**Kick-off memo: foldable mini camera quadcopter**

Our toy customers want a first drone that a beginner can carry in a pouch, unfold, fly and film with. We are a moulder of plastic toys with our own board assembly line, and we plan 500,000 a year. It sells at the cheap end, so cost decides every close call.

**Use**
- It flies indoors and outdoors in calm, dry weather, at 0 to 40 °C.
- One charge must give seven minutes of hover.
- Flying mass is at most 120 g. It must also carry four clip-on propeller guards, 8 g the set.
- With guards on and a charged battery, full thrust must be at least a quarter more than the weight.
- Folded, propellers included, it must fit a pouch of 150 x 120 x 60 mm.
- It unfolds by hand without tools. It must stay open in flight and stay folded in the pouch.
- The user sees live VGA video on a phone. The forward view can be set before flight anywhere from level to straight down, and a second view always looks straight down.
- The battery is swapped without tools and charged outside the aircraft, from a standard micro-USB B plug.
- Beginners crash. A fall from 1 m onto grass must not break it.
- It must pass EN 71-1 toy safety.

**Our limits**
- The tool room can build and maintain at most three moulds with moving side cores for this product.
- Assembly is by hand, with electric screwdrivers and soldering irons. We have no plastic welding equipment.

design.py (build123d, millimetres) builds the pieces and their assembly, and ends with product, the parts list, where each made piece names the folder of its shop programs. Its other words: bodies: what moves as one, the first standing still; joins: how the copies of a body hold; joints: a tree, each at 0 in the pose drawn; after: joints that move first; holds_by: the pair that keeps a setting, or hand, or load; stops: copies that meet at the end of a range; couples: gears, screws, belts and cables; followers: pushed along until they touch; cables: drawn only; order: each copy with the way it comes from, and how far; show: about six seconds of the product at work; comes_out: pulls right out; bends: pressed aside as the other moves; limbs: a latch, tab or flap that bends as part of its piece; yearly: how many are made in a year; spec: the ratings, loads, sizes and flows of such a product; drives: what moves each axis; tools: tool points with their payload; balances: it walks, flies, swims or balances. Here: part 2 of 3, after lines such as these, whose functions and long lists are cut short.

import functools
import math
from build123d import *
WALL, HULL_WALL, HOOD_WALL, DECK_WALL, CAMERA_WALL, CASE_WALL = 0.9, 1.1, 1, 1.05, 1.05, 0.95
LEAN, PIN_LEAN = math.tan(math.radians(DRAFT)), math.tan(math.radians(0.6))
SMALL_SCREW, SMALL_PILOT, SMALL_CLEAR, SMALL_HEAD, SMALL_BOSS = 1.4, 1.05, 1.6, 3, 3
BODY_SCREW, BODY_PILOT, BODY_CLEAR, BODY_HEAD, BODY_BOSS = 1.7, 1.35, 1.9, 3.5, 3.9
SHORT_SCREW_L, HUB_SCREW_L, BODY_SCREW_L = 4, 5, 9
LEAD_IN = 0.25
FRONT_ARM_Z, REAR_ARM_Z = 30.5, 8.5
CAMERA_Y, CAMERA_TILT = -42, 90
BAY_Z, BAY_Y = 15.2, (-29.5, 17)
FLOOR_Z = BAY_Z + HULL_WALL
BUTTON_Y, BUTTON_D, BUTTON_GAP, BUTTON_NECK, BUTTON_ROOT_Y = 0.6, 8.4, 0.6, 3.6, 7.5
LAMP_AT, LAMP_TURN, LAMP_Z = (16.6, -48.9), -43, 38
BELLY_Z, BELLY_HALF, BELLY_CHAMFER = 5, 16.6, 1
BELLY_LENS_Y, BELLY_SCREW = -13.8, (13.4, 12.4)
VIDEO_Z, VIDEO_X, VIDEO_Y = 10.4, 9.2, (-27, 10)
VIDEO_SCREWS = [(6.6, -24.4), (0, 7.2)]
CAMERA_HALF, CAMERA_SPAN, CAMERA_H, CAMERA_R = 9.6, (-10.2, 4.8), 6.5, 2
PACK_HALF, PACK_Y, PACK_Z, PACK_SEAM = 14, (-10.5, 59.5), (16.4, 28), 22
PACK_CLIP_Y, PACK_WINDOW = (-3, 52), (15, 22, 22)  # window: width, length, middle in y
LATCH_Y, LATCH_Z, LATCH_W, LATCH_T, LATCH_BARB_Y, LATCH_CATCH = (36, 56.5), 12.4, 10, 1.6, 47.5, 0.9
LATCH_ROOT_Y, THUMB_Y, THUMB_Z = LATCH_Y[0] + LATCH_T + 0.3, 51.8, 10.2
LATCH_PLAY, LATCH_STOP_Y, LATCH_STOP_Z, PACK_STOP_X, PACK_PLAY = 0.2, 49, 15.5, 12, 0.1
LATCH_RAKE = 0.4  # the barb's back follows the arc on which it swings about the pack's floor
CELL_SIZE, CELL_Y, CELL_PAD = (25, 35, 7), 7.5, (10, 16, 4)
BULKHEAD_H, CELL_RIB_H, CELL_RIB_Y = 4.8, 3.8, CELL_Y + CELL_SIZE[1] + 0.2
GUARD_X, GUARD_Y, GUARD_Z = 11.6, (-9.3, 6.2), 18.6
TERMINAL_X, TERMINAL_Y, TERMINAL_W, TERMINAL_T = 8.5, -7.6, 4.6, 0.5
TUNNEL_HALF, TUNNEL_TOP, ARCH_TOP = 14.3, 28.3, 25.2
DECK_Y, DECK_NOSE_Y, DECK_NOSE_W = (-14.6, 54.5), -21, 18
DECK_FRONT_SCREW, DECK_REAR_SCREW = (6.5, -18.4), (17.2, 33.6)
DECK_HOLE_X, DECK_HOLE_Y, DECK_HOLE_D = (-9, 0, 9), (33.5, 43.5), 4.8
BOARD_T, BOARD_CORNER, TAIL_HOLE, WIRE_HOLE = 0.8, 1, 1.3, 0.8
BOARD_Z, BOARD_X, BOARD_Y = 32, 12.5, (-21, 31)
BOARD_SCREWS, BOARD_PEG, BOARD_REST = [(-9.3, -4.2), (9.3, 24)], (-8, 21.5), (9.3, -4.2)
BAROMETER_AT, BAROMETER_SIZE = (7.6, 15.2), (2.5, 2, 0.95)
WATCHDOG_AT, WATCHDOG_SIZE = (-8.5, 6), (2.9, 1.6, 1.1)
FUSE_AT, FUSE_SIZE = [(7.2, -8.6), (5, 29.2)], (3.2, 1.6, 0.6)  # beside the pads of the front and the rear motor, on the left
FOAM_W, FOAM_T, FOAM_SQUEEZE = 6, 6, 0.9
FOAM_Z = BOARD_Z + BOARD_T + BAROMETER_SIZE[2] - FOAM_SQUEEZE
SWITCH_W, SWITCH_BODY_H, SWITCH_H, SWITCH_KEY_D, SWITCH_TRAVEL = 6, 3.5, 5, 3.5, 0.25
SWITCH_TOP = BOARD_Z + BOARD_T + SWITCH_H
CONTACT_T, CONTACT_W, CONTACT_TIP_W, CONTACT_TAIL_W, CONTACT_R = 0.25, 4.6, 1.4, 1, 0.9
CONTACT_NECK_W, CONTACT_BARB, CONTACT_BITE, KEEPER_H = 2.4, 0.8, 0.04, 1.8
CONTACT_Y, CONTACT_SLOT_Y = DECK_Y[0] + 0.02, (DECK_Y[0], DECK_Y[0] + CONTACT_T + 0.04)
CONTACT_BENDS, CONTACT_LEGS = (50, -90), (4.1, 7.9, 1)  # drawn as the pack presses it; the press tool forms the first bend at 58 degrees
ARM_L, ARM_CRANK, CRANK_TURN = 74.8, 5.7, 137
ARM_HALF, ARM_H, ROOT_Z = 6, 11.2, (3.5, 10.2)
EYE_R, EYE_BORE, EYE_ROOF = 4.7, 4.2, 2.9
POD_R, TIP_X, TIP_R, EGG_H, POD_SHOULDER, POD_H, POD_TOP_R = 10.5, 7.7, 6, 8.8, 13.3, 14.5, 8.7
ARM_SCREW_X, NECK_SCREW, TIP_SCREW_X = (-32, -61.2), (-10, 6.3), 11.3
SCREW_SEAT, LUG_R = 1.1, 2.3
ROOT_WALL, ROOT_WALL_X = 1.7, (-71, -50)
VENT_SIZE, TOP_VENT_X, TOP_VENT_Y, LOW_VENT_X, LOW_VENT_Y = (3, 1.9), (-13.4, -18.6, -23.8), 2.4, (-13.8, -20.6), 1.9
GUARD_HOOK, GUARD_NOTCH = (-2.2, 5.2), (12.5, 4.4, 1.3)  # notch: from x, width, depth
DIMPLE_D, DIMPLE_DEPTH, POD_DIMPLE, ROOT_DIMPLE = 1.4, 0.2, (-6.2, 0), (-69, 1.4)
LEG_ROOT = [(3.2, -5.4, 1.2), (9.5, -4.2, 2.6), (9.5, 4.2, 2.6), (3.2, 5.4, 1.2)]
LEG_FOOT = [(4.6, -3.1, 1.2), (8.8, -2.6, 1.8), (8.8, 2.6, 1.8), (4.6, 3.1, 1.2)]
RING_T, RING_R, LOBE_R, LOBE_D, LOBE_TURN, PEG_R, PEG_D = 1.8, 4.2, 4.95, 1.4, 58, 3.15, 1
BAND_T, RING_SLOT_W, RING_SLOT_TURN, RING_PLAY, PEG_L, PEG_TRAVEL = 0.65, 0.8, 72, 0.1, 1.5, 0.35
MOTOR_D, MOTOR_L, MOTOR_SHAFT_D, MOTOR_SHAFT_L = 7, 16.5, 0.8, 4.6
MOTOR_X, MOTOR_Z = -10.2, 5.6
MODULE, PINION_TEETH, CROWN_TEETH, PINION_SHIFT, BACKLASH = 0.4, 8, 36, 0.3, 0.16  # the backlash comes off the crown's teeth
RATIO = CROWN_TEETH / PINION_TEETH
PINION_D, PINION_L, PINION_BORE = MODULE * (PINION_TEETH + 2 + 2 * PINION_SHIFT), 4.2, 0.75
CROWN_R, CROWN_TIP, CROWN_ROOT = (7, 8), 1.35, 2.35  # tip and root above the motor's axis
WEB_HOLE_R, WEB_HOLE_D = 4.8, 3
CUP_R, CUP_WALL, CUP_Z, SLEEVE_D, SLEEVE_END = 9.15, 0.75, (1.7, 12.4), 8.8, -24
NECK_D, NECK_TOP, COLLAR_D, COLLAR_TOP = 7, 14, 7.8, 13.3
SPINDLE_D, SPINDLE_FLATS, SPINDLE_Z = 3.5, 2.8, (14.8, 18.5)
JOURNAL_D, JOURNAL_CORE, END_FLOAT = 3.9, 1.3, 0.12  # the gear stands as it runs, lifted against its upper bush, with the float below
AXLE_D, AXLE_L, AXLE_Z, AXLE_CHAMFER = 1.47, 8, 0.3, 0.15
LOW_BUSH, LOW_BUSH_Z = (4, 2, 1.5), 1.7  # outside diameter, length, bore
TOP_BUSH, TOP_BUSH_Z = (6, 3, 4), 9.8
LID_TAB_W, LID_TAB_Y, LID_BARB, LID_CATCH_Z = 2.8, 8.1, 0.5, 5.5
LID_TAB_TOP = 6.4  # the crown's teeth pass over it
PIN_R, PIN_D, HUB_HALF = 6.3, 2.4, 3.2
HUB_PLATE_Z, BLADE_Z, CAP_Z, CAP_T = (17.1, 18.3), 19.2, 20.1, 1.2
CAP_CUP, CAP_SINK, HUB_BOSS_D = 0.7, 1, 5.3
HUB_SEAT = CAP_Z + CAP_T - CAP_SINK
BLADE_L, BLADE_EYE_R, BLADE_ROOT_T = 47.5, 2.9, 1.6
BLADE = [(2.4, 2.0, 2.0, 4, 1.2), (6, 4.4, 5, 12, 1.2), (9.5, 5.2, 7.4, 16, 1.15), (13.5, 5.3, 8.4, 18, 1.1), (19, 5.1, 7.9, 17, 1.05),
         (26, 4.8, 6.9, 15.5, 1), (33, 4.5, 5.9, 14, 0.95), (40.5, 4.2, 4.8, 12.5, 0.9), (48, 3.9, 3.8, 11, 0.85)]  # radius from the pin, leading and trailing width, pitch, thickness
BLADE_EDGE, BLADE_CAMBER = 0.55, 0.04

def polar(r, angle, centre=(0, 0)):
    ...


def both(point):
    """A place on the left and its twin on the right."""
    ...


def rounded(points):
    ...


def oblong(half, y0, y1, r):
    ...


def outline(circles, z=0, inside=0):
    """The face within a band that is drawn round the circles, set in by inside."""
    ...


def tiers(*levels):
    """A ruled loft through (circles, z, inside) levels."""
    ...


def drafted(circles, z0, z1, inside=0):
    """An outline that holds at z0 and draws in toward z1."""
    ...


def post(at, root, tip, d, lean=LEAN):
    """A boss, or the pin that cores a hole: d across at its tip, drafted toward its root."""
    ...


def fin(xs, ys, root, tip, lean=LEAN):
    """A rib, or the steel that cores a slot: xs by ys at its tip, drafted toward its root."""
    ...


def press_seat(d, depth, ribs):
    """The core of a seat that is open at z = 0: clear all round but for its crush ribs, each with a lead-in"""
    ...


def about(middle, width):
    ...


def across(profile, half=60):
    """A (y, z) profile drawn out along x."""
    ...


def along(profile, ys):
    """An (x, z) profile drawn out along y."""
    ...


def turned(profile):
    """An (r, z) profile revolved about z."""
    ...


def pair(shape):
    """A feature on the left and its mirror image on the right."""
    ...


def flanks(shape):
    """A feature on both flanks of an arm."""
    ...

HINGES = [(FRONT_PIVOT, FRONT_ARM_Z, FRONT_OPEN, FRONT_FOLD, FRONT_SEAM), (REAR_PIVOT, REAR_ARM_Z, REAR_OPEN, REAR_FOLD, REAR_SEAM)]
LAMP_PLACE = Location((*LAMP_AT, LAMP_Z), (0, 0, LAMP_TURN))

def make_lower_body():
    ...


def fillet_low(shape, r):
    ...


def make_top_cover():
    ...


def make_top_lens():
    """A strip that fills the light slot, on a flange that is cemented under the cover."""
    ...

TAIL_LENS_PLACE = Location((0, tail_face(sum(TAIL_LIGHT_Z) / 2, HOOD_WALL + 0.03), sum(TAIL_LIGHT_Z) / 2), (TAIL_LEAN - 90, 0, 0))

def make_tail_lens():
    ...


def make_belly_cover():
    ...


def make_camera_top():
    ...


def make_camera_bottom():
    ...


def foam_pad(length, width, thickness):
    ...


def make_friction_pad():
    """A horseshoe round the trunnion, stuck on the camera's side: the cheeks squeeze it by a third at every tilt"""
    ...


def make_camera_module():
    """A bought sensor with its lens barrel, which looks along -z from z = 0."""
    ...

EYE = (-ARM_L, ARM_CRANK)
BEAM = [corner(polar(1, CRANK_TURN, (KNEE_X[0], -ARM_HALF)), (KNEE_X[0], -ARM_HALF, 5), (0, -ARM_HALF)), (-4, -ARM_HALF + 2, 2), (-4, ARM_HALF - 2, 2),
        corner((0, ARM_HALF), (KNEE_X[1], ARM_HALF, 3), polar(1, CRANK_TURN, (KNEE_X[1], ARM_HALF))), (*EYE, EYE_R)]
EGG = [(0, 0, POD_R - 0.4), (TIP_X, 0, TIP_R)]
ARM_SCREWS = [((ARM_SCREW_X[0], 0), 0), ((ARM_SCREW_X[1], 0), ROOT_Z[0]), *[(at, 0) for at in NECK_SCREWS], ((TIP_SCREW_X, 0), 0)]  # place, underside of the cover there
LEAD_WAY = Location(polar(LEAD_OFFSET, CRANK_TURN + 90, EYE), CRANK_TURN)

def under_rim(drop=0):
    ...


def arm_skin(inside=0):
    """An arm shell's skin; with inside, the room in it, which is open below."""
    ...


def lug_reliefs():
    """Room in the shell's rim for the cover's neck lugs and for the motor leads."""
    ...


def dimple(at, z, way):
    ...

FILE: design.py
def arm_shell():
    roof = ARM_H - WALL / 2
    with BuildPart() as shell:
        add(arm_skin())
        add(arm_skin(WALL), mode=Mode.SUBTRACT)
        # the flanks are thicker where the stops bend the root
        add([flank & arm_skin(WALL / 2) for flank in flanks(fin(ROOT_WALL_X, (ARM_HALF - ROOT_WALL, ARM_HALF), roof, 0))])
        add(under_rim(), mode=Mode.SUBTRACT)
        # screw bosses; the two at the neck stand half outside the wall
        for (x, y), z in ARM_SCREWS:
            seat = z + SCREW_SEAT + WALL
            if y:
                boss = post((x, y), seat, seat + 5.4, SMALL_BOSS)
                add(boss.fillet(1.1, boss.faces().sort_by(Axis.Z)[-1].edges()))
                add(post((x, y), roof, seat, SMALL_BOSS + 0.2) & arm_skin(WALL / 2))
            else:
                add(post((x, y), EGG_H - WALL / 2 if x > 0 else roof - (1 if z else 0), seat, SMALL_BOSS))
        # the eye's thick roof, the spine rib, cross ribs, and the motor's cradle and back stop
        add(drafted([(*EYE, EYE_R - 0.55), (*polar(-6.5, CRANK_TURN, EYE), 2.4)], ROOT_Z[1] - WALL / 2, ROOT_Z[1] - EYE_ROOF))
        ribs = [fin((-ARM_L + 5, ARM_SCREW_X[0]), about(0, WALL), roof, ARM_H - 2.2)]
        ribs += [fin(about(x, WALL), about(0, 2 * ARM_HALF), roof, ARM_H - 3) for x in ARM_SCREW_X]
        ribs += [fin((ARM_SCREW_X[0], MOTOR_X - MOTOR_L - 0.2), about(0, WALL), roof, MOTOR_Z + 2.1)]
        cradle = Solid.make_cylinder(SLEEVE_D / 2 + 0.03, 20, Plane((SLEEVE_END, 0, MOTOR_Z), z_dir=(1, 0, 0)))
        ribs += [fin(about(x, WALL), about(0, 2 * ARM_HALF), roof, MOTOR_Z + 2) - cradle for x in (-16, -21.2)]
        add([rib & arm_skin(WALL / 2) for rib in ribs])
        # lugs and a notch at the tip take a propeller guard
        x, width, depth = GUARD_NOTCH
        add(fin((TIP_SCREW_X, x + 2), about(0, width + 1.4), EGG_H, EGG_H - depth - WALL) & arm_skin(WALL / 2))
        add(fin((x, x + 3), about(0, width), EGG_H + 0.1, EGG_H - depth), mode=Mode.SUBTRACT)
        add([dimple(POD_DIMPLE, POD_H, -1), dimple(ROOT_DIMPLE, ROOT_Z[1], -1)], mode=Mode.SUBTRACT)
        add([post(polar(POD_R + 0.2, turn), EGG_H - 0.4, EGG_H + 1.6, 2.2) for turn in (-24, 24)])
        add(lug_reliefs(), mode=Mode.SUBTRACT)
        add([post(at, z + SCREW_SEAT + WALL - 0.1, z + SCREW_SEAT + SHORT_SCREW_L + 0.6, SMALL_PILOT, PIN_LEAN) for at, z in ARM_SCREWS], mode=Mode.SUBTRACT)
        with BuildSketch(Plane.XY.offset(POD_H)):
            Circle(NECK_D / 2 + 0.1)
        extrude(amount=-2, mode=Mode.SUBTRACT)
        with BuildSketch(Plane.XY.offset(ARM_H + 0.1)):
            with Locations([(x, side * TOP_VENT_Y) for x in TOP_VENT_X for side in (1, -1)]):
                Ellipse(VENT_SIZE[0] / 2, VENT_SIZE[1] / 2)
        extrude(amount=-WALL - 0.2, mode=Mode.SUBTRACT)
        with BuildSketch(Plane.XY.offset(ROOT_Z[1] + 0.1)):
            with Locations(EYE):
                Circle(EYE_BORE / 2)
        extrude(amount=-EYE_ROOF - 0.2, mode=Mode.SUBTRACT)
        add(post(EYE, ROOT_Z[1] - EYE_ROOF, ROOT_Z[1] - EYE_ROOF + 2 * LEAD_IN, EYE_BORE - 2 * LEAD_IN, 1), mode=Mode.SUBTRACT)
        # the detent ring's pegs slide outward in these slots as its lobes are pressed in
        with BuildSketch(Plane.XY.offset(ROOT_Z[1])):
            with Locations(EYE):
                with PolarLocations(PEG_R + PEG_TRAVEL / 2, 2, LOBE_TURN + 90):
                    SlotCenterToCenter(PEG_TRAVEL, PEG_D + 0.1)
        extrude(amount=-PEG_L - 0.2, mode=Mode.SUBTRACT)
    return shell.part


def hook_windows():
    """The steel that forms each guard hook's lip comes through the cover."""
    x, y = GUARD_HOOK
    return flanks(fin((x - 1.4, x + 0.6), about(y, 2.8), WALL + 0.1, -1.3, 0))


def leg(inside=0):
    return tiers((rounded(LEG_ROOT), 0.4 + inside, inside), (rounded(LEG_FOOT), -FRONT_ARM_Z + inside * 2, inside))


def cover_recesses():
    return [post(at, z - 0.5, z + SCREW_SEAT, SMALL_HEAD, 0) for at, z in ARM_SCREWS]


def arm_cover(with_leg):
    x, y = GUARD_HOOK
    with BuildPart() as cover:
        add(tiers((BEAM, -0.5, 0.3), (BEAM, ROOT_Z[0] + 2, 0.2)))
        add(tiers((EGG, -0.5, 0.3), (EGG, ROOT_Z[0] + 2, 0.2)))
        add(post((0, 0), ROOT_Z[0] + 2, -0.5, 2 * POD_R - 0.6))
        add(under_rim(), mode=Mode.INTERSECT)
        add(under_rim(WALL), mode=Mode.SUBTRACT)
        # counterbored screw bosses, the cap over the rotor shaft and the guard hooks
        add([post(at, z, z + SCREW_SEAT + WALL, 2 * LUG_R, 0) for at, z in ARM_SCREWS[:4]])
        add(post(ARM_SCREWS[4][0], 0.2, SCREW_SEAT + WALL, 2 * LUG_R, 0) & drafted(EGG, -1, 3, WALL + 0.05) - post((0, 0), -1, 3, 2 * CUP_R + 0.2, 0))
        cap = post((0, 0), 0.2, -1.4, 5.2)
        add(fillet_low(cap, 0.6))
        add(flanks(fin((x + 0.6, x + 1.7), about(y, 2.6), 0.2, -2.2, 0)) + flanks(fin((x - 1.1, x + 0.7), about(y, 2.6), -1.3, -2.2, 0)))
        # locating lips inside the shell's walls
        add([twin for x0 in (-45, -30) for twin in flanks(fin((x0, x0 + 5), (ARM_HALF - WALL - 0.9, ARM_HALF - WALL - 0.1), 0.5, WALL + 1.2, 0))])
        if with_leg:
            add(leg())
            add(leg(WALL), mode=Mode.SUBTRACT)
            add(drafted(rounded(LEG_FOOT), -FRONT_ARM_Z - 0.1, -FRONT_ARM_Z + WALL, WALL), mode=Mode.SUBTRACT)
        add([*hook_windows(), *cover_recesses(), dimple(POD_DIMPLE, 0, 1), dimple(ROOT_DIMPLE, ROOT_Z[0], 1)], mode=Mode.SUBTRACT)
        add(post((0, 0), WALL + 0.1, -0.5, 3.6, 0), mode=Mode.SUBTRACT)
        add([post(at, z, z + 3, SMALL_CLEAR, 0) for at, z in ARM_SCREWS], mode=Mode.SUBTRACT)
        with BuildSketch(Plane.XY.offset(-0.1)):
            with Locations([(vent, side * LOW_VENT_Y) for vent in LOW_VENT_X for side in (1, -1)]):
                Ellipse(VENT_SIZE[0] / 2, VENT_SIZE[1] / 2 - 0.15)
            with Locations(EYE):
                Circle(EYE_BORE / 2)
        extrude(amount=ROOT_Z[0] + 2, mode=Mode.SUBTRACT)
    return cover.part


def other_hand(part):
    with BuildPart() as twin:
        add(part)
        mirror(about=Plane.XZ, mode=Mode.REPLACE)
    return twin.part


@functools.cache
def make_arm_shell_a():
    return arm_shell()


def make_arm_shell_b():
    return other_hand(make_arm_shell_a())


@functools.cache
def make_front_cover_a():
    return arm_cover(with_leg=True)


def make_front_cover_b():
    return other_hand(make_front_cover_a())


@functools.cache
def make_rear_cover_a():
    return arm_cover(with_leg=False)


def make_rear_cover_b():
    return other_hand(make_rear_cover_a())


def make_detent_ring():
    """A ring spring of natural, translucent nylon on an arm's eye. Its hub is split and its pegs slide, so that the whole band goes oval as the lobes pass
    their ribs: 0.35 mm at 22 N/mm a lobe in room air. At rest they press the arm onto its stop with 18 mN m, and 37 break it out (70 when dry)."""
    slot_r = RING_R - BAND_T - RING_SLOT_W / 2
    with BuildPart() as ring:
        with BuildSketch() as band:
            Circle(RING_R)
            with Locations(both((LOBE_R - LOBE_D / 2, 0))):
                Circle(LOBE_D / 2)
            fillet([v for v in band.vertices() if abs(v.Y) > 0.1], 0.5)
            Circle(EYE_BORE / 2, mode=Mode.SUBTRACT)
            for turn in (0, 180):
                SlotArc(Edge.make_circle(slot_r, start_angle=turn - RING_SLOT_TURN, end_angle=turn + RING_SLOT_TURN), RING_SLOT_W, mode=Mode.SUBTRACT)
            Rectangle(2 * slot_r, RING_SLOT_W, mode=Mode.SUBTRACT)
        extrude(amount=RING_T)
        with BuildSketch():
            with PolarLocations(PEG_R, 2, 90):
                Circle(PEG_D / 2)
        extrude(amount=-PEG_L)
        chamfer(ring.edges().group_by(Axis.Z)[0], LEAD_IN)
    return ring.part


# ---------------------------------------------------------------- gearbox
def motor_bore():
    """The motor's seat and the way for its pinion; a side core forms them."""
    depth = MOTOR_X - SLEEVE_END
    core = press_seat(MOTOR_D, depth, 4) + [post((0, 0), depth, -CUP_R + CUP_WALL + 0.9 - SLEEVE_END, PINION_D + 1), post((0, 0), -20, 0, MOTOR_D + 0.6, 0)]
    return Location((SLEEVE_END, 0, MOTOR_Z), (0, 90, 0)) * core


def catch_windows():
    return flanks(fin(about(0, LID_TAB_W + 0.4), (CUP_R - CUP_WALL - 0.5, CUP_R + 20), LID_CATCH_Z - 0.05, LID_CATCH_Z + 1.4, 0))


def cup_room(grow=0):
    r = CUP_R - CUP_WALL + grow
    return turned([(0, 0), (r + 0.02, 0), (r - 0.2, CUP_Z[1] - CUP_WALL + grow), (0, CUP_Z[1] - CUP_WALL + grow)])


@functools.cache
def make_gear_carrier():
    with BuildPart() as carrier:
        add(turned([(0, CUP_Z[0]), (CUP_R - 0.06, CUP_Z[0]), (CUP_R, MOTOR_Z), (CUP_R - 0.12, CUP_Z[1] - 0.5), (CUP_R - 0.6, CUP_Z[1]), (COLLAR_D / 2, CUP_Z[1]),
                    (COLLAR_D / 2 - 0.02, COLLAR_TOP), (NECK_D / 2, COLLAR_TOP), (NECK_D / 2 - 0.02, NECK_TOP), (0, NECK_TOP)]))
        with BuildSketch(Plane((SLEEVE_END, 0, MOTOR_Z), z_dir=(1, 0, 0))):
            Circle(SLEEVE_D / 2)
        extrude(amount=-SLEEVE_END - 6)
        add(post((0, 0), 0, CUP_Z[0], 2 * CUP_R + 0.1, 0), mode=Mode.SUBTRACT)
        add(cup_room(), mode=Mode.SUBTRACT)
        add(post((0, 0), CUP_Z[1] - 0.4, TOP_BUSH_Z + 0.2, COLLAR_D))
        add(Pos(0, 0, TOP_BUSH_Z + 0.2) * press_seat(TOP_BUSH[0], TOP_BUSH[1] - 0.2, 6), mode=Mode.SUBTRACT)
        add(post((0, 0), TOP_BUSH_Z + 1, NECK_TOP + 1, JOURNAL_D + 0.5, 0), mode=Mode.SUBTRACT)
        add([motor_bore(), *catch_windows()], mode=Mode.SUBTRACT)
        with BuildSketch():
            with Locations([(x, side * 2.1) for x in (-13, -17, -21) for side in (1, -1)]):
                Circle(0.7)
        extrude(amount=ARM_H, mode=Mode.SUBTRACT)
        # lightening holes in the roof
        with BuildSketch(Plane.XY.offset(CUP_Z[1])):
            with PolarLocations(6.1, 6, 30):
                Circle(1.6)
        extrude(amount=-CUP_WALL, mode=Mode.SUBTRACT)
    return carrier.part


def lid_notches():
    """Notches in the lid's rim, through which its two barbs are cored"""
    return flanks(fin(about(0, LID_TAB_W + 0.5), (LID_TAB_Y, CUP_R + 1), 0.5, LID_CATCH_Z, PIN_LEAN))


@functools.cache
def make_gear_lid():
    inner = CUP_R - CUP_WALL - 0.06
    with BuildPart() as lid:
        add(turned([(0, 0), (1.7, 0), (1.72, WALL), (CUP_R - 0.1, WALL), (CUP_R - 0.1, CUP_Z[0]), (inner, CUP_Z[0]), (inner - 0.05, CUP_Z[0] + 0.7), (inner - 0.7, CUP_Z[0] + 0.7), (inner - 0.75, CUP_Z[0]),
                    (LOW_BUSH[0] / 2 + 0.85, CUP_Z[0]), (LOW_BUSH[0] / 2 + 0.8, LOW_BUSH_Z + LOW_BUSH[1] - 0.1), (0, LOW_BUSH_Z + LOW_BUSH[1] - 0.1)]))
        # two snap tabs, each standing free of the spigot
        add(flanks(fin(about(0, LID_TAB_W + 2), (LID_TAB_Y - 2, CUP_R), CUP_Z[0] + 2, CUP_Z[0])), mode=Mode.SUBTRACT)
        y = LID_TAB_Y
        tab = across([(y - 0.8, CUP_Z[0] - 0.3), (y + LID_BARB, CUP_Z[0] - 0.3), (y + LID_BARB, LID_CATCH_Z + 0.3), (y, LID_TAB_TOP), (y - 0.65, LID_TAB_TOP)], 3)
        add(flanks(tab & fin(about(0, LID_TAB_W), (0, CUP_R), 1, LID_CATCH_Z + 1.3)))
        add(lid_notches(), mode=Mode.SUBTRACT)
        add(Location((0, 0, LOW_BUSH_Z + LOW_BUSH[1] - 0.1), (180, 0, 0)) * press_seat(LOW_BUSH[0], LOW_BUSH[1] - 0.1, 6), mode=Mode.SUBTRACT)
        Hole(LOW_BUSH[2] / 2 + 0.2, 5)
    return lid.part


def half_tooth(r):
    """Half the angle that a pinion tooth takes up at radius r."""
    pressure, pitch_r = math.radians(20), MODULE * PINION_TEETH / 2
    involute = lambda a: math.tan(a) - a
    at_pitch = MODULE * (math.pi / 2 + 2 * PINION_SHIFT * math.tan(pressure)) / (2 * pitch_r)
    return at_pitch + involute(pressure) - involute(math.acos(min(pitch_r * math.cos(pressure) / r, 1)))


@functools.cache
def make_pinion():
    pitch_r = MODULE * PINION_TEETH / 2
    root, base, tip = pitch_r - MODULE * (1.4 - PINION_SHIFT), pitch_r * math.cos(math.radians(20)), PINION_D / 2
    flank = lambda r, turn, side: polar(r, turn + side * math.degrees(half_tooth(r)))
    with BuildPart() as pinion:
        with BuildSketch():
            with BuildLine():
                for k in range(PINION_TEETH):
                    turn, step = k * 360 / PINION_TEETH, 360 / PINION_TEETH
                    for side in (-1, 1):
                        Line(flank(root, turn, side), flank(base, turn, side))
                        ThreePointArc(*[flank(r, turn, side) for r in (base, (base + tip) / 2, tip)])
                    ThreePointArc(flank(tip, turn, -1), polar(tip, turn), flank(tip, turn, 1))
                    ThreePointArc(flank(root, turn, 1), polar(root, turn + step / 2), flank(root, turn + step, -1))
            make_face()
            Circle(PINION_BORE / 2, mode=Mode.SUBTRACT)
        extrude(amount=PINION_L)
    return pinion.part


def crown_tooth(r):
    """The section of a face-gear tooth at radius r: the rack that rolls with the pinion there."""
    rolling = r / RATIO
    slope = math.tan(math.acos(MODULE * PINION_TEETH / 2 * math.cos(math.radians(20)) / rolling))
    half = lambda h: math.pi * r / CROWN_TEETH - rolling * half_tooth(rolling) - BACKLASH / 2 + (h - rolling) * slope
    return Wire.make_polygon([(r, side * half(h), MOTOR_Z + h) for side, h in ((1, CROWN_TIP), (1, CROWN_ROOT + 0.03), (-1, CROWN_ROOT + 0.03), (-1, CROWN_TIP))])


def spindle_flats(grow=0):
    with BuildSketch() as section:
        Circle(SPINDLE_D / 2 + grow)
        Rectangle(SPINDLE_D + 1, SPINDLE_FLATS + 2 * grow, mode=Mode.INTERSECT)
    return section.sketch


@functools.cache
def make_crown_gear():
    """Face gear and propeller spindle in one, cored right through. Under thrust the contact ratio is 1.14 to 1.27 across the face."""
    root, hub_z, back = MOTOR_Z + CROWN_ROOT, LOW_BUSH_Z + LOW_BUSH[1] + END_FLOAT, MOTOR_Z + CROWN_ROOT + 1.4
    with BuildPart() as gear:
        add(turned([(0, hub_z), (1.7, hub_z), (1.8, back - WALL), (CROWN_R[0] - 0.2, back - WALL), (CROWN_R[0] - 0.1, root), (CROWN_R[1] + 0.05, root), (CROWN_R[1] + 0.03, back), (2.8, back),
                    (2.75, TOP_BUSH_Z), (JOURNAL_D / 2, TOP_BUSH_Z), (JOURNAL_D / 2, SPINDLE_Z[0]), (0, SPINDLE_Z[0])]))
        with PolarLocations(0, CROWN_TEETH, 180 / CROWN_TEETH):
            add(Solid.make_loft([crown_tooth(r) for r in CROWN_R], ruled=True))
        with BuildSketch(Plane.XY.offset(SPINDLE_Z[0])):
            add(spindle_flats(-0.02))
        extrude(amount=SPINDLE_Z[1] - SPINDLE_Z[0], taper=0.5)
        with BuildSketch(Plane.XY.offset(back)):
            with PolarLocations(WEB_HOLE_R, 6):
                Circle(WEB_HOLE_D / 2)
        extrude(amount=-WALL, mode=Mode.SUBTRACT)
        add(post((0, 0), hub_z - 0.1, AXLE_Z + AXLE_L, AXLE_D - 0.04, 0), mode=Mode.SUBTRACT)
        pilot_end = HUB_SEAT - HUB_SCREW_L - 0.8
        add(post((0, 0), hub_z, pilot_end, JOURNAL_CORE - 0.1, PIN_LEAN), mode=Mode.SUBTRACT)
        add(post((0, 0), SPINDLE_Z[1] + 0.1, pilot_end - 0.1, SMALL_PILOT, PIN_LEAN), mode=Mode.SUBTRACT)
    return gear.part


def make_rotor_shaft():
    """Ground where it runs in its bush, and knurled where the crown gear grips it; the knurl is drawn plain"""
    with BuildPart() as pin:
        Cylinder(AXLE_D / 2, AXLE_L, align=(Align.CENTER, Align.CENTER, Align.MIN))
        chamfer(pin.edges().filter_by(GeomType.CIRCLE), AXLE_CHAMFER)
    return pin.part


def plain_bush(outside, length, bore):
    with BuildPart() as bush:
        Cylinder(outside / 2, length, align=(Align.CENTER, Align.CENTER, Align.MIN))
        Hole(bore / 2)
        chamfer(bush.edges().filter_by(GeomType.CIRCLE), 0.15)
    return bush.part


def make_lower_bush():
    return plain_bush(*LOW_BUSH)


def make_upper_bush():
    return plain_bush(*TOP_BUSH)


def make_motor():
    """A bought coreless motor's can and brush cap, behind its front face at z = 0."""
    with BuildPart() as motor:
        Cylinder(MOTOR_D / 2, MOTOR_L, align=(Align.CENTER, Align.CENTER, Align.MAX))
        chamfer(motor.edges().filter_by(GeomType.CIRCLE), 0.3)
        Hole(MOTOR_SHAFT_D / 2 + 0.02, MOTOR_L - 2)
    return motor.part


def make_motor_shaft():
    with BuildPart() as shaft:
        with Locations((0, 0, MOTOR_SHAFT_L)):
            Cylinder(MOTOR_SHAFT_D / 2, MOTOR_SHAFT_L + MOTOR_L - 2.1, align=(Align.CENTER, Align.CENTER, Align.MAX))
    return shaft.part


# ---------------------------------------------------------------- propeller
@functools.cache
def make_hub():
    with BuildPart() as hub:
        with BuildSketch(Plane.XY.offset(HUB_PLATE_Z[0])):
            SlotCenterToCenter(2 * PIN_R, 2 * HUB_HALF)
        extrude(amount=HUB_PLATE_Z[1] - HUB_PLATE_Z[0])
        add(post((0, 0), HUB_PLATE_Z[0], SPINDLE_Z[0], 5.5))
        add(post((0, 0), HUB_PLATE_Z[1], CAP_Z - CAP_CUP, HUB_BOSS_D))
        with BuildSketch(Plane.XY.offset(HUB_PLATE_Z[1])):
            with PolarLocations(PIN_R, 2):
                Circle(PIN_D / 2)
        extrude(amount=CAP_Z + CAP_T - 0.1 - HUB_PLATE_Z[1])
        chamfer(hub.faces().sort_by(Axis.Z)[-2:].edges(), 0.3)
        with BuildSketch(Plane.XY.offset(SPINDLE_Z[0])):
            add(spindle_flats(0.02))
        extrude(amount=SPINDLE_Z[1] - SPINDLE_Z[0], taper=0.5, mode=Mode.SUBTRACT)
        Hole(SMALL_CLEAR / 2)
    return hub.part


@functools.cache
def make_hub_cap():
    with BuildPart() as cap:
        with BuildSketch():
            SlotCenterToCenter(2 * PIN_R, 2 * HUB_HALF)
        extrude(amount=CAP_T)
        fillet(cap.faces().sort_by(Axis.Z)[-1].edges(), 0.4)
        add(post((0, 0), 0, -CAP_CUP, HUB_BOSS_D))
        with Locations((0, 0, CAP_T)):
            CounterBoreHole(SMALL_CLEAR / 2, SMALL_HEAD / 2, CAP_SINK)
            with PolarLocations(PIN_R, 2):
                Hole(PIN_D / 2 + 0.05)
    return cap.part


def camber_line(station, rise=0, beyond=0):
    """Trailing edge, middle and leading edge of a blade section's mean line, the middle raised by rise."""
    x, lead, trail, pitch, _ = station
    chord, slope = lead + trail, math.tan(math.radians(pitch))
    point = lambda y: Vector(x, y, y * slope + BLADE_CAMBER * 4 * ((y + trail) * (lead - y) - trail * lead) / chord)
    return point(-trail - beyond), point((lead - trail) / 2) + Vector(0, 0, rise), point(lead + beyond)


def blade_section(station):
    land, swell = Vector(0, 0, BLADE_EDGE / 2), (station[4] - BLADE_EDGE) / 2
    back, face = [p + land for p in camber_line(station, swell)], [p - land for p in camber_line(station, -swell)]
    return Wire([Edge.make_spline(back), Edge.make_line(back[2], face[2]), Edge.make_spline(face[::-1]), Edge.make_line(face[0], back[0])])


@functools.cache
def make_blade_a():
    """Turns anticlockwise, seen from above; it lies along x from its pin."""
    with BuildPart() as blade:
        add(Solid.make_loft([blade_section(station) for station in BLADE]))
        _, lead, trail, *_ = BLADE[-1]
        add(drafted(rounded([(0, -trail - 20, 1), (BLADE_L, -trail + 0.2, 2), (BLADE_L, lead - 0.3, 2), (0, lead + 20, 1)]), -4, 3), mode=Mode.INTERSECT)
        with BuildSketch():
            add(outline([(0, 0, BLADE_EYE_R), (6.2, 0, 1.9)]))
        extrude(amount=BLADE_ROOT_T / 2, both=True)
        Hole(PIN_D / 2 + 0.1)
    return blade.part


def make_blade_b():
    return other_hand(make_blade_a())


# ---------------------------------------------------------------- deck, boards and battery
def tunnel(grow=0):
    """The battery's tunnel, open below and behind; with grow, the deck's skin."""
    low, end = (FLOOR_Z, DECK_Y[1]) if grow == DECK_WALL else (FLOOR_Z - 1, DECK_Y[1] + 1)
    return fin((-TUNNEL_HALF - grow, TUNNEL_HALF + grow), (DECK_Y[0] - grow, end), low, TUNNEL_TOP + grow, PIN_LEAN)


def deck_arches():
    sides = [twin for ys in ((-10, 8), (12, 29), (38, 51)) for twin in pair(fin((TUNNEL_HALF - 1, TUNNEL_HALF + 20), ys, FLOOR_Z - 1, ARCH_TOP))]
    return sides + [fin((-5.5, 5.5), about(DECK_Y[0], 6), FLOOR_Z - 1, ARCH_TOP)]


def deck_side_windows():
    return [twin for y in (2, 10, 18, 26, 41, 48) for twin in pair(fin((TUNNEL_HALF - 1.5, TUNNEL_HALF + 20), about(y, 3.6), TUNNEL_TOP + 2, TUNNEL_TOP - 2))]


@functools.cache
def make_deck():
    roof = TUNNEL_TOP + DECK_WALL
    with BuildPart() as deck:
        add(tunnel(DECK_WALL))
        chamfer(deck.edges().filter_by(Axis.Y).group_by(Axis.Z)[-1], 0.6)
        # the raised box at the tail, with a clip for the aerial
        add(fin((-6, 6), (47.5, DECK_Y[1] - 0.2), roof - 0.2, roof + 3))
        add(pair(fin((0.45, 2.6), about(52, 1), roof + 2.8, roof + 4.6)))
        add(fin((-4.9, 4.9), (48.6, DECK_Y[1] - 1.3), TUNNEL_TOP - 0.2, roof + 3 - DECK_WALL), mode=Mode.SUBTRACT)
        add(tunnel(), mode=Mode.SUBTRACT)
        with BuildSketch(Plane.XY.offset(TUNNEL_TOP)):
            with Locations((0, (DECK_NOSE_Y + DECK_Y[0]) / 2)):
                Rectangle(DECK_NOSE_W - 0.4, DECK_Y[0] - DECK_NOSE_Y - 0.4)
        extrude(amount=DECK_WALL)
        add(fin(about(0, DECK_NOSE_W - 0.4), (DECK_Y[0] - DECK_WALL - 0.18, DECK_Y[0] - 0.5), TUNNEL_TOP + 0.1, FLOOR_Z, PIN_LEAN))
        # two ribs stop the pack before it can flatten the contacts
        add(pair(fin(about(PACK_STOP_X, DECK_WALL + 0.15), (DECK_Y[0] - 0.5, PACK_Y[0] - 0.08), TUNNEL_TOP + 0.3, FLOOR_Z + 2, PIN_LEAN)))
        # two runners under the roof keep the pack down on its latch, and a keeper beside each slot takes a contact's leverage
        add(pair(fin(about(PACK_STOP_X, WALL), (DECK_Y[0], DECK_Y[1] - 0.3), TUNNEL_TOP + 0.3, PACK_Z[1] + PACK_PLAY)))
        add(pair(fin(about(TERMINAL_X, CONTACT_W + 0.6), (CONTACT_SLOT_Y[1], CONTACT_SLOT_Y[1] + 1.4), roof - 0.2, roof + KEEPER_H, 0)))
        x, y = DECK_REAR_SCREW
        add(pair(drafted([(TUNNEL_HALF + 2, y, 1.8), (x, y, 1.7)], FLOOR_Z, FLOOR_Z + DECK_WALL)))
        add([post(at, roof - 0.2, BOARD_Z, SMALL_BOSS + 0.2) for at in (*BOARD_SCREWS, BOARD_PEG, BOARD_REST)])
        add(post(BOARD_PEG, BOARD_Z - 0.1, BOARD_Z + 1.6, 1.4))
        add(fin((-11, 11), about(38.5, DECK_WALL), roof - 0.2, roof + 0.8))
        add(deck_side_windows() + deck_arches(), mode=Mode.SUBTRACT)
        with BuildSketch(Plane.XY.offset(TUNNEL_TOP - 0.1)):
            with Locations([(x, y) for x in DECK_HOLE_X for y in DECK_HOLE_Y]):
                Circle(DECK_HOLE_D / 2)
            with Locations((0, 8.5)):
                RectangleRounded(12, 42, 1)
                RectangleRounded(22, 21, 1)
            with Locations((0, -9.6)):
                RectangleRounded(22, 5.8, 1)
            with Locations(both(DECK_FRONT_SCREW)):
                Circle(SMALL_CLEAR / 2)
            with Locations(both((TERMINAL_X, sum(CONTACT_SLOT_Y) / 2))):
                Rectangle(CONTACT_NECK_W + 2 * (CONTACT_BARB - CONTACT_BITE), CONTACT_SLOT_Y[1] - CONTACT_SLOT_Y[0])
        extrude(amount=DECK_WALL + 0.2, mode=Mode.SUBTRACT)
        add([post(at, FLOOR_Z - 0.1, FLOOR_Z + DECK_WALL + 0.1, SMALL_CLEAR, 0) for at in both(DECK_REAR_SCREW)], mode=Mode.SUBTRACT)
        add([post(at, BOARD_Z + 0.1, TUNNEL_TOP - 0.1, SMALL_PILOT, PIN_LEAN) for at in BOARD_SCREWS], mode=Mode.SUBTRACT)
    return deck.part


def bare_board(half, ys, holes):
    with BuildPart() as board:
        with BuildSketch():
            with Locations((0, sum(ys) / 2)):
                RectangleRounded(2 * half, ys[1] - ys[0], BOARD_CORNER)
            for at, d in holes:
                with Locations(at):
                    Circle(d / 2, mode=Mode.SUBTRACT)
        extrude(amount=BOARD_T)
    return board.part


CONTACT_HOLES, TERMINAL_HOLES = both((TERMINAL_X, CONTACT_Y + CONTACT_T / 2)), both((TERMINAL_X, TERMINAL_Y + TERMINAL_T / 2))


def make_flight_board():
    return bare_board(BOARD_X, BOARD_Y, [(at, SMALL_CLEAR) for at in (*BOARD_SCREWS, BOARD_PEG)] + [(at, TAIL_HOLE) for at in CONTACT_HOLES])


def make_video_board():
    return bare_board(VIDEO_X, VIDEO_Y, [(at, SMALL_CLEAR) for at in VIDEO_SCREWS])


def make_protection_board():
    return bare_board(GUARD_X, GUARD_Y, [(at, TAIL_HOLE) for at in TERMINAL_HOLES])


def make_switch():
    with BuildPart() as switch:
        Box(SWITCH_W, SWITCH_W, SWITCH_BODY_H, align=(Align.CENTER, Align.CENTER, Align.MIN))
        with Locations((0, 0, SWITCH_BODY_H)):
            Hole(SWITCH_KEY_D / 2 + 0.05, 1.5 + SWITCH_TRAVEL)
    return switch.part


def make_switch_key():
    with BuildPart() as key:
        Cylinder(SWITCH_KEY_D / 2, SWITCH_H - SWITCH_BODY_H + 1.5, align=(Align.CENTER, Align.CENTER, Align.MAX))
    return key.part


def make_barometer():
    with BuildPart() as barometer:
        Box(*BAROMETER_SIZE, align=(Align.CENTER, Align.CENTER, Align.MIN))
    return barometer.part


def make_watchdog():
    with BuildPart() as watchdog:
        Box(*WATCHDOG_SIZE, align=(Align.CENTER, Align.CENTER, Align.MIN))
    return watchdog.part


def make_motor_fuse():
    with BuildPart() as fuse:
        Box(*FUSE_SIZE, align=(Align.CENTER, Align.CENTER, Align.MIN))
    return fuse.part


def make_sensor_foam():
    """Open-cell foam, stuck by its upper face to the top cover: its dry face closes over the barometer, whose port breathes through it"""
    return foam_pad(FOAM_W, FOAM_W, FOAM_T)


def make_cell_pad():
    """Holds the cell down and leaves it room to swell"""
    return foam_pad(*CELL_PAD)


def make_lamp():
    """A 3 mm lamp: flange on z = 0, legs below."""
    with BuildPart() as lamp:
        Cylinder(1.9, 1, align=(Align.CENTER, Align.CENTER, Align.MIN))
        Cylinder(1.5, 3.7, align=(Align.CENTER, Align.CENTER, Align.MIN))
        with Locations((0, 0, 3.7)):
            Sphere(1.5)
        with GridLocations(2.54, 0, 2, 1):
            Box(0.5, 0.5, 4, align=(Align.CENTER, Align.CENTER, Align.MAX))
    return lamp.part


CONTACT_TAIL_L, CONTACT_NECK_L = BOARD_T + 0.8, BOARD_Z - TUNNEL_TOP
# one edge, from the tail: the neck, its barb in the deck's slot, and the shoulder that stops under the roof
CONTACT_EDGE = [(0, CONTACT_TAIL_W / 2), (0, CONTACT_NECK_W / 2), (CONTACT_NECK_L - 3.2, CONTACT_NECK_W / 2), (CONTACT_NECK_L - DECK_WALL, CONTACT_NECK_W / 2 + CONTACT_BARB),
                (CONTACT_NECK_L, CONTACT_NECK_W / 2 + CONTACT_BARB), (CONTACT_NECK_L, CONTACT_W / 2)]


@functools.cache
def make_contact():
    """Its neck is pressed into the deck, and its tail stands in the flight board: x runs down from the board, z toward the pack"""
    with BuildPart() as contact:
        with BuildSketch(Plane.XZ):
            with BuildLine() as middle:
                legs = [Line((CONTACT_NECK_L, CONTACT_T / 2), (CONTACT_LEGS[0], CONTACT_T / 2))]
                for angle, length in zip(CONTACT_BENDS, CONTACT_LEGS[1:]):
                    bend = JernArc(legs[-1] @ 1, legs[-1] % 1, CONTACT_R + CONTACT_T / 2, angle)
                    legs.append(Line(bend @ 1, bend @ 1 + (bend % 1) * length))
            trace(line_width=CONTACT_T)
        extrude(amount=CONTACT_W / 2, both=True)
        # the long leg narrows toward its tip, so that it bends along its whole length
        root, long = legs[1] @ 0, CONTACT_LEGS[1]
        with BuildSketch(Plane(Location((root.X, 0, root.Y), (0, -CONTACT_BENDS[0], 0)))):
            Polygon((0, CONTACT_W / 2), (long, CONTACT_TIP_W / 2), (2 * long, CONTACT_TIP_W / 2), (2 * long, CONTACT_W / 2), align=None)
            mirror(about=Plane.XZ)
        extrude(amount=long, both=True, mode=Mode.SUBTRACT)
        with BuildSketch():
            edge = [(-CONTACT_TAIL_L, CONTACT_TAIL_W / 2), *CONTACT_EDGE[:-1]]
            Polygon(*[(x, -y) for x, y in edge], *edge[::-1], align=None)
        extrude(amount=CONTACT_T)
    return contact.part


TERMINAL_H, TERMINAL_CORNER, TERMINAL_TAIL = 5.6, 0.4, (1.1, BOARD_T + 0.8)


def make_terminal():
    """The plate that a contact presses on; its tail goes through the protection board"""
    with BuildPart() as terminal:
        with BuildSketch():
            RectangleRounded(TERMINAL_W, TERMINAL_H, TERMINAL_CORNER, align=(Align.CENTER, Align.MIN))
            Rectangle(*TERMINAL_TAIL, align=(Align.CENTER, Align.MAX))
        extrude(amount=TERMINAL_T)
    return terminal.part


def make_cell():
    with BuildPart() as cell:
        Box(*CELL_SIZE, align=(Align.CENTER, Align.MIN, Align.MIN))
        fillet(cell.edges().filter_by(Axis.Y), 1.5)
    return cell.part


CLIP_W, CLIP_WINDOW_W, CLIP_CATCH_Z = 7.6, 4.8, 24.6
CLIP_X = PACK_HALF - CASE_WALL - 0.2
TERMINAL_WINDOW_TOP = 25.4


def pack_half(z, inside=0):
    """One half of the battery's case, from its seam to z; with inside, the room in it."""
    way = math.copysign(1, z - PACK_SEAM)
    with BuildPart() as half:
        add(drafted(oblong(PACK_HALF, *PACK_Y, 1.3), PACK_SEAM - way * inside, z - way * inside, inside - inside * LEAN))
        if not inside:
            fillet(half.faces().sort_by(Axis.Z)[0 if way < 0 else -1].edges(), 0.6)
        width = CLIP_W + 0.3 + 2 * inside if way > 0 else CLIP_WINDOW_W + 3 * inside
        for y in PACK_CLIP_Y:
            add(pair(fin((CLIP_X - inside, PACK_HALF + 2), about(y, width), z + way, PACK_SEAM - way * inside)), mode=Mode.SUBTRACT)
    return half.part


def clip_windows():
    return [twin for y in PACK_CLIP_Y for twin in pair(fin((CLIP_X + 0.01, PACK_HALF + 20), about(y, CLIP_WINDOW_W - 0.1), PACK_SEAM - 0.1, CLIP_CATCH_Z, 0))]


def terminal_windows(z):
    return pair(fin(about(TERMINAL_X, TERMINAL_W + 0.2), (PACK_Y[0] - 20, PACK_Y[0] + 1.2), 2 * PACK_SEAM - z, z, 0))


def socket_window():
    """The mouth for a micro-USB B plug."""
    return fin((-4.1, 4.1), (PACK_Y[0] - 20, PACK_Y[0] + 1.2), PACK_SEAM + 0.6, GUARD_Z + BOARD_T - 0.2, 0)


LATCH_BACK = [(LATCH_Y[1], THUMB_Z + LATCH_T), (THUMB_Y + 0.8, THUMB_Z + LATCH_T), (THUMB_Y - 1.2, LATCH_Z + LATCH_T), (LATCH_ROOT_Y, LATCH_Z + LATCH_T)]


def latch_window():
    """Behind the cell's rear rib, the core reaches through the floor to form the latch's back"""
    return fin(about(0, LATCH_W + 1.6), (CELL_RIB_Y + CASE_WALL + 0.2, LATCH_Y[1] + 0.8), PACK_Z[0] + CASE_WALL + 0.1, PACK_Z[0] - 0.1, 0)

@functools.cache
def make_battery_case():
    low, (y0, y1), barb, crest = PACK_Z[0], LATCH_Y, LATCH_BARB_Y, LATCH_BARB_Y - LATCH_RAKE
    with BuildPart() as case:
        add(pack_half(low))
        add(pack_half(low, CASE_WALL), mode=Mode.SUBTRACT)
        add([twin for y in PACK_CLIP_Y for twin in pair(fin((CLIP_X + 0.12, PACK_HALF - 0.08), about(y, CLIP_W - 0.1), PACK_SEAM, CLIP_CATCH_Z + 1.4, PIN_LEAN))])
        add(clip_windows() + terminal_windows(GUARD_Z + BOARD_T) + [socket_window(), latch_window()], mode=Mode.SUBTRACT)
        with BuildSketch(Plane.XY.offset(low)):
            with Locations((0, PACK_WINDOW[2])):
                RectangleRounded(*PACK_WINDOW[:2], 2)
        extrude(amount=CASE_WALL, mode=Mode.SUBTRACT)
        # the latch: a leaf with a barb, cranked down to a ribbed thumb pad that stands proud of the guard on the end wall
        leaf = [(y0, low + 0.5), (y0 + 0.3, LATCH_Z + 0.6), (y0 + 0.9, LATCH_Z), (barb - 3, LATCH_Z), (crest - 0.4, LATCH_Z - LATCH_CATCH), (crest, LATCH_Z - LATCH_CATCH), (barb, LATCH_Z)]
        leaf += [(THUMB_Y - 2, LATCH_Z), (THUMB_Y, THUMB_Z)]
        for y in (y1 - 4.3, y1 - 2.8, y1 - 1.3):
            leaf += [(y, THUMB_Z), (y + 0.2, THUMB_Z - 0.4), (y + 0.7, THUMB_Z - 0.4), (y + 0.9, THUMB_Z)]
        leaf += [(y1, THUMB_Z), *LATCH_BACK, (LATCH_ROOT_Y, low + 0.5)]
        add(across(leaf) & fin(about(0, LATCH_W), (y0 - 1, y1 + 1), low + 1, THUMB_Z - 1))
        guard_y = PACK_Y[1] - 0.7
        add(fin((-7.7, 7.7), (guard_y - CASE_WALL, guard_y), low + 0.5, LATCH_Z - 0.8))
        add(pair(fin((7.7 - CASE_WALL, 7.7), (y1 - 2.5, guard_y), low + 0.5, LATCH_Z - 0.8)))
        # a bulkhead takes the charging plug's push on the board and keeps the cell off its edge; a rib closes the cell's bay behind
        for y, height in ((GUARD_Y[1] + 0.1, BULKHEAD_H), (CELL_RIB_Y, CELL_RIB_H)):
            add(fin(about(0, 2 * PACK_HALF - CASE_WALL - 0.2), (y, y + CASE_WALL), low + 0.5, low + height))
        # ledges under the board; the rear ones brace the bulkhead
        add(pair(fin((5, GUARD_X - 1), about(GUARD_Y[0] + 4.2, CASE_WALL), low + 0.5, GUARD_Z)))
        add([twin for x in (4, GUARD_X - 2) for twin in pair(fin(about(x, CASE_WALL), (GUARD_Y[1] - 2.5, GUARD_Y[1] + 0.5), low + 0.5, GUARD_Z))])
    return case.part


@functools.cache
def make_battery_lid():
    top = PACK_Z[1]
    with BuildPart() as lid:
        add(pack_half(top))
        add(pack_half(top, CASE_WALL), mode=Mode.SUBTRACT)
        nub = [(CLIP_X - 0.4, PACK_SEAM), (CLIP_X + 0.02, PACK_SEAM), (CLIP_X + 0.6, CLIP_CATCH_Z - 0.6), (CLIP_X + 0.6, CLIP_CATCH_Z - 0.04), (CLIP_X - 0.4, CLIP_CATCH_Z - 0.04)]
        add([twin for y in PACK_CLIP_Y for twin in pair(along(nub, about(y, CLIP_WINDOW_W - 0.4)))])
        add(terminal_windows(TERMINAL_WINDOW_TOP) + [socket_window()], mode=Mode.SUBTRACT)
        # ribs that back the terminals and hold the board down, and a post that stops the latch
        y, foot = TERMINAL_Y + TERMINAL_T + 0.12, GUARD_Z + BOARD_T
        gusset = across([(y - 1, foot), (y + 1.6, foot), (y + 1.7, foot + 1.6), (y + 4.5, top), (y - 1, top)])
        add(pair(fin(about(TERMINAL_X + 1.2, CASE_WALL), (y, y + 5), top - 0.5, foot) & gusset))
        add(fin((-2, 2), about(LATCH_STOP_Y, CASE_WALL + 0.15), top - 0.5, LATCH_STOP_Z, PIN_LEAN))
    return lid.part


def tapping_screw(d, length):
    """A cross-recessed pan head screw that forms its own thread."""
    head, height = 1.9 * d, 0.82 * d
    with BuildPart() as screw:
        add(turned([(0, -length), (0.15, -length), (d / 2, 0.8 * d - length), (d / 2, 0), (head / 2, 0), (head / 2, 0.55 * height), (0.35 * head, height), (0, height)]))
        with BuildSketch(Plane.XY.offset(height)):
            Rectangle(1.1 * d, 0.25 * d)
            Rectangle(0.25 * d, 1.1 * d)
        extrude(amount=-0.5 * height, mode=Mode.SUBTRACT)
    return screw.part


# ---------------------------------------------------------------- places
ARMS = ["front left", "front right", "rear left", "rear right"]
SIDES = [1, -1, 1, -1]
ARM_HINGES = [HINGES[0], HINGES[0], HINGES[1], HINGES[1]]
HANDS = [side * math.copysign(1, hinge[3]) for side, hinge in zip(SIDES, ARM_HINGES)]  # 1 for hand A, whose rotor turns clockwise
HUB_TURNS = [-30, 0, -72, 0]
BLADE_FOLDS = [(70, -48), (50, 77), (108, -52), (18, -30)]

ARM_PLACES = [Location((side * pivot[0], pivot[1], z), (0, 0, angle if side > 0 else 180 - angle)) * Location((ARM_L, -hand * ARM_CRANK, 0))
              for side, hand, (pivot, z, angle, *_) in zip(SIDES, HANDS, ARM_HINGES)]
ARM_TURNS = [angle if side > 0 else 180 - angle for side, (_, _, angle, *_) in zip(SIDES, ARM_HINGES)]
ROTOR_PLACES = [Location(arm.position, (0, 0, turn)) for arm, turn in zip(ARM_PLACES, HUB_TURNS)]
MOTOR_PLACES = [arm * Location((MOTOR_X, 0, MOTOR_Z), (0, 90, 0)) for arm in ARM_PLACES]
PINION_PLACES = [motor * Location((0, 0, MOTOR_SHAFT_L - PINION_L), (0, 0, RATIO * (hub - arm))) for motor, hub, arm in zip(MOTOR_PLACES, HUB_TURNS, ARM_TURNS)]
BLADE_PLACES = [[rotor * Rot(0, 0, 180 * k) * Location((PIN_R, 0, BLADE_Z), (0, 0, fold)) for k, fold in enumerate(folds)] for rotor, folds in zip(ROTOR_PLACES, BLADE_FOLDS)]
CAMERA_PLACE = Location((0, CAMERA_Y, BAY_Z))
UP = Rot(180, 0, 0)  # a screw that is driven from below

# Pads and sockets on the flight board, those of motors and lamps on its left half
MOTOR_PADS = {"front": [(10.8, -11.2), (10.8, -8.6)], "rear": [(10.8, 29.2), (8.2, 29.2)]}
LAMP_PADS = [(10.8, -19.2), (8.2, -19.2)]
AERIAL_PAD, VIDEO_SOCKET = (0, 29.2), (0, -17.6)
# on the video board
VIDEO_INLET, NOSE_SOCKET, BELLY_SOCKET, VIDEO_AERIAL_PAD = (-4.6, -13.2), (0, -22.6), (5.6, BELLY_LENS_Y), (-6.8, 8.2)
# on the protection board
CELL_PADS, THERMISTOR_PADS = both((9.4, 4.5)), [(1.4, 4.6), (3, 4.6)]


def spot(place, *point):
    return list((place * Pos(*point)).position)


def heading(place, *way):
    return list(Vector(spot(place, *way)) - place.position)


def lead(d, finish, points):
    """A cable through (body, point) or (body, point, direction)."""
    through = []
    for k, (on, at, *way) in enumerate(points):
        before, after = Vector(points[max(k - 1, 0)][1]), Vector(points[min(k + 1, len(points) - 1)][1])
        turn = sum(((b - a).normalized() for a, b in ((before, Vector(at)), (Vector(at), after)) if (b - a).length), Vector())
        through.append([on, list(at), list((Vector(way[0]) if way else turn).normalized())])
    return {"d": d, "finish": finish, "through": through}


def motor_lead(n, k):
    """One of a motor's two leads: along the arm, out at the eye, and in a slack loop to its pad."""
    arm, hand, side, on = ARM_PLACES[n], HANDS[n], SIDES[n], f"{ARMS[n]} arm"
    z, top = ROOT_Z[0] + 1.9 + 0.8 * k, BOARD_Z + BOARD_T
    way = lambda along_crank: polar(along_crank, CRANK_TURN, tuple(LEAD_WAY.position)[:2])
    local = [(MOTOR_X - MOTOR_L, -0.6, MOTOR_Z - 1 + 2.4 * k), (ARM_SCREW_X[0], -2.6, z), (-44, -3.4, z), (ARM_SCREW_X[1] - 2, -3.4, z), (*way(-5), z), (*way(0), z), (*way(4.4), z)]
    points = [(on, spot(arm, x, hand * y, h)) for x, y, h in local]
    points[0] += (heading(arm, -1, 0, 0),)
    x, y = MOTOR_PADS[ARMS[n].split()[0]][k]
    if n < 2:
        inside = [(15.4, -9.6 + 2 * k, 36.6 + k), (13, -7.4 + 3 * k, 39 + k), (x, y + 1.2, 37.5), (x, y, top)]
    else:
        inside = [(16.4, 37.2 - 0.8 * k, 18.5), (16, 36.6 - 1.2 * k, 24), (15.9, 35.8 - 1.6 * k, 30), (14, 33.5 - 1.4 * k, 39.5 + k), (x + 0.4, y + 0.6, 39), (x, y, top)]
    points += [("frame", (side * x, y, h)) for x, y, h in inside]
    points[-1] += ((0, 0, -1),)
    return lead(0.6, (("red rubber", "blue rubber"), ("white rubber", "black rubber"))[hand < 0][k], points)


def lamp_lead(side, k):
    x, y, z = spot(LAMP_PLACE, -4, 1.27 - 2.54 * k, 0)
    back, (px, py) = heading(LAMP_PLACE, -1, 0, 0), LAMP_PADS[k]
    return lead(0.6, "white rubber", [("frame", (side * x, y, z), (side * back[0], back[1], 0)), ("frame", (side * (px - 2), -34, z + 1)), ("frame", (side * px, py - 4, z)),
                                      ("frame", (side * px, py, BOARD_Z + BOARD_T), (0, 0, -1))])


def video_lead(k):
    """One core of the video board's lead, plugged at both ends. Its loop in the nose lets the belly hang 30 mm below the body while it is plugged in."""
    (x, y), pin = VIDEO_INLET, k - 1.5
    loop = [(2 + pin, -29, 33.6 + pin / 2), (7, -40, 31.5 + pin), (0, -47, 31 + pin), (-7, -41, 30.5 + pin), (x + pin, -30.5, 27 + pin / 2), (x + pin, -25.8, FLOOR_Z + 1.5)]
    points = [("frame", (pin, VIDEO_SOCKET[1] - 2, BOARD_Z + 2.2), (0, -1, 0)), *[("frame", at) for at in loop],
              ("frame", (x + pin, y - 8.5, VIDEO_Z + 2.4), (0, 1, 0)), ("frame", (x + pin, y - 2, VIDEO_Z + 2.2), (0, 1, 0))]
    return lead(0.6, ("red rubber", "black rubber", "white rubber", "yellow rubber")[k], points)


if __name__ == "__main__":
    shell_a, shell_b, carrier, lid, crown_gear, pinion = make_arm_shell_a(), make_arm_shell_b(), make_gear_carrier(), make_gear_lid(), make_crown_gear(), make_pinion()
    ring, axle, lower_bush, upper_bush, motor, motor_shaft = make_detent_ring(), make_rotor_shaft(), make_lower_bush(), make_upper_bush(), make_motor(), make_motor_shaft()
    hub, cap, blade_a, blade_b = make_hub(), make_hub_cap(), make_blade_a(), make_blade_b()
    contact, terminal, lamp, module, pad = make_contact(), make_terminal(), make_lamp(), make_camera_module(), make_friction_pad()
    motor_fuse = make_motor_fuse()
    short_screw, hub_screw, body_screw = tapping_screw(SMALL_SCREW, SHORT_SCREW_L), tapping_screw(SMALL_SCREW, HUB_SCREW_L), tapping_screw(BODY_SCREW, BODY_SCREW_L)
    board_top = BOARD_Z + BOARD_T
    assembly = Compound(children=[
        Location() * make_lower_body(),  # Lower body-1
        Location() * make_top_cover(),  # Top cover-1
        Location() * make_top_lens(),  # Top lens-1
        TAIL_LENS_PLACE * make_tail_lens(),  # Tail lens-1
        Location() * make_belly_cover(),  # Belly cover-1
        Location() * make_deck(),  # Deck-1
        Pos(0, 0, BOARD_Z) * make_flight_board(),  # Flight board-1
        Pos(0, BUTTON_Y, board_top) * make_switch(),  # Power switch-1
        Pos(0, BUTTON_Y, SWITCH_TOP) * make_switch_key(),  # Switch key-1
        Pos(*BAROMETER_AT, board_top) * make_barometer(),  # Barometer-1
        Pos(*WATCHDOG_AT, board_top) * make_watchdog(),  # Watchdog-1
        *[Pos(*at, board_top) * motor_fuse for left in FUSE_AT for at in both(left)],  # Motor fuse
        Pos(*BAROMETER_AT, FOAM_Z) * make_sensor_foam(),  # Sensor foam-1
        Pos(0, 0, VIDEO_Z) * make_video_board(),  # Video board-1
        *[Location(Plane((x, CONTACT_Y, BOARD_Z), x_dir=(0, 0, -1), z_dir=(0, 1, 0))) * contact for x, _ in CONTACT_HOLES],  # Battery contact
        *[Location((side * LAMP_AT[0], LAMP_AT[1], LAMP_Z), (0, 0, 90 + side * (LAMP_TURN - 90))) * Rot(0, 90, 0) * Rot(0, 0, 90) * lamp for side in (1, -1)],  # Nose lamp
        CAMERA_PLACE * make_camera_top(),  # Camera top-1
        CAMERA_PLACE * Rot(0, 180, 0) * make_camera_bottom(),  # Camera bottom-1
        *[CAMERA_PLACE * Location(Plane((side * (CAMERA_HALF - 0.04), 0, 0), x_dir=(0, 1, 0), z_dir=(side, 0, 0))) * pad for side in (1, -1)],  # Friction pad
        CAMERA_PLACE * Location((0, CAMERA_SPAN[0], 0), (-90, 0, 0)) * module,  # Camera module-1
        Pos(0, BELLY_LENS_Y, BELLY_Z - 0.8) * module,  # Camera module-2
        Location() * make_battery_case(),  # Battery case-1
        Location() * make_battery_lid(),  # Battery lid-1
        Pos(0, CELL_Y, PACK_Z[0] + CASE_WALL) * make_cell(),  # Cell-1
        Pos(0, CELL_Y + CELL_SIZE[1] / 2, PACK_Z[1] - CASE_WALL - CELL_PAD[2]) * make_cell_pad(),  # Cell pad-1
        Pos(0, 0, GUARD_Z) * make_protection_board(),  # Protection board-1
        *[Location((x, TERMINAL_Y + TERMINAL_T, GUARD_Z + BOARD_T), (90, 0, 0)) * terminal for x, _ in TERMINAL_HOLES],  # Pack terminal
        ARM_PLACES[0] * shell_a,  # Arm shell A-1
        ARM_PLACES[1] * shell_b,  # Arm shell B-1
        ARM_PLACES[2] * shell_b,  # Arm shell B-2
        ARM_PLACES[3] * shell_a,  # Arm shell A-2
        ARM_PLACES[0] * make_front_cover_a(),  # Front arm cover A-1
        ARM_PLACES[1] * make_front_cover_b(),  # Front arm cover B-1
        ARM_PLACES[2] * make_rear_cover_b(),  # Rear arm cover B-1
        ARM_PLACES[3] * make_rear_cover_a(),  # Rear arm cover A-1
        *[arm * Location((-ARM_L, hand * ARM_CRANK, ROOT_Z[1]), (0, 0, hand * LOBE_TURN)) * ring for arm, hand in zip(ARM_PLACES, HANDS)],  # Detent ring
        *[arm * carrier for arm in ARM_PLACES],  # Gear carrier
        *[arm * lid for arm in ARM_PLACES],  # Gear lid
        *[arm * Pos(0, 0, LOW_BUSH_Z) * lower_bush for arm in ARM_PLACES],  # Lower bush
        *[arm * Pos(0, 0, TOP_BUSH_Z) * upper_bush for arm in ARM_PLACES],  # Upper bush
        *[place * motor for place in MOTOR_PLACES],  # Motor
        *[place * motor_shaft for place in MOTOR_PLACES],  # Motor shaft
        *[place * pinion for place in PINION_PLACES],  # Pinion
        *[rotor * crown_gear for rotor in ROTOR_PLACES],  # Crown gear
        *[rotor * Pos(0, 0, AXLE_Z) * axle for rotor in ROTOR_PLACES],  # Rotor shaft
        *[rotor * hub for rotor in ROTOR_PLACES],  # Propeller hub
        *[rotor * Pos(0, 0, CAP_Z) * cap for rotor in ROTOR_PLACES],  # Hub cap
        *[place * blade_a for n in (1, 2) for place in BLADE_PLACES[n]],  # Blade A
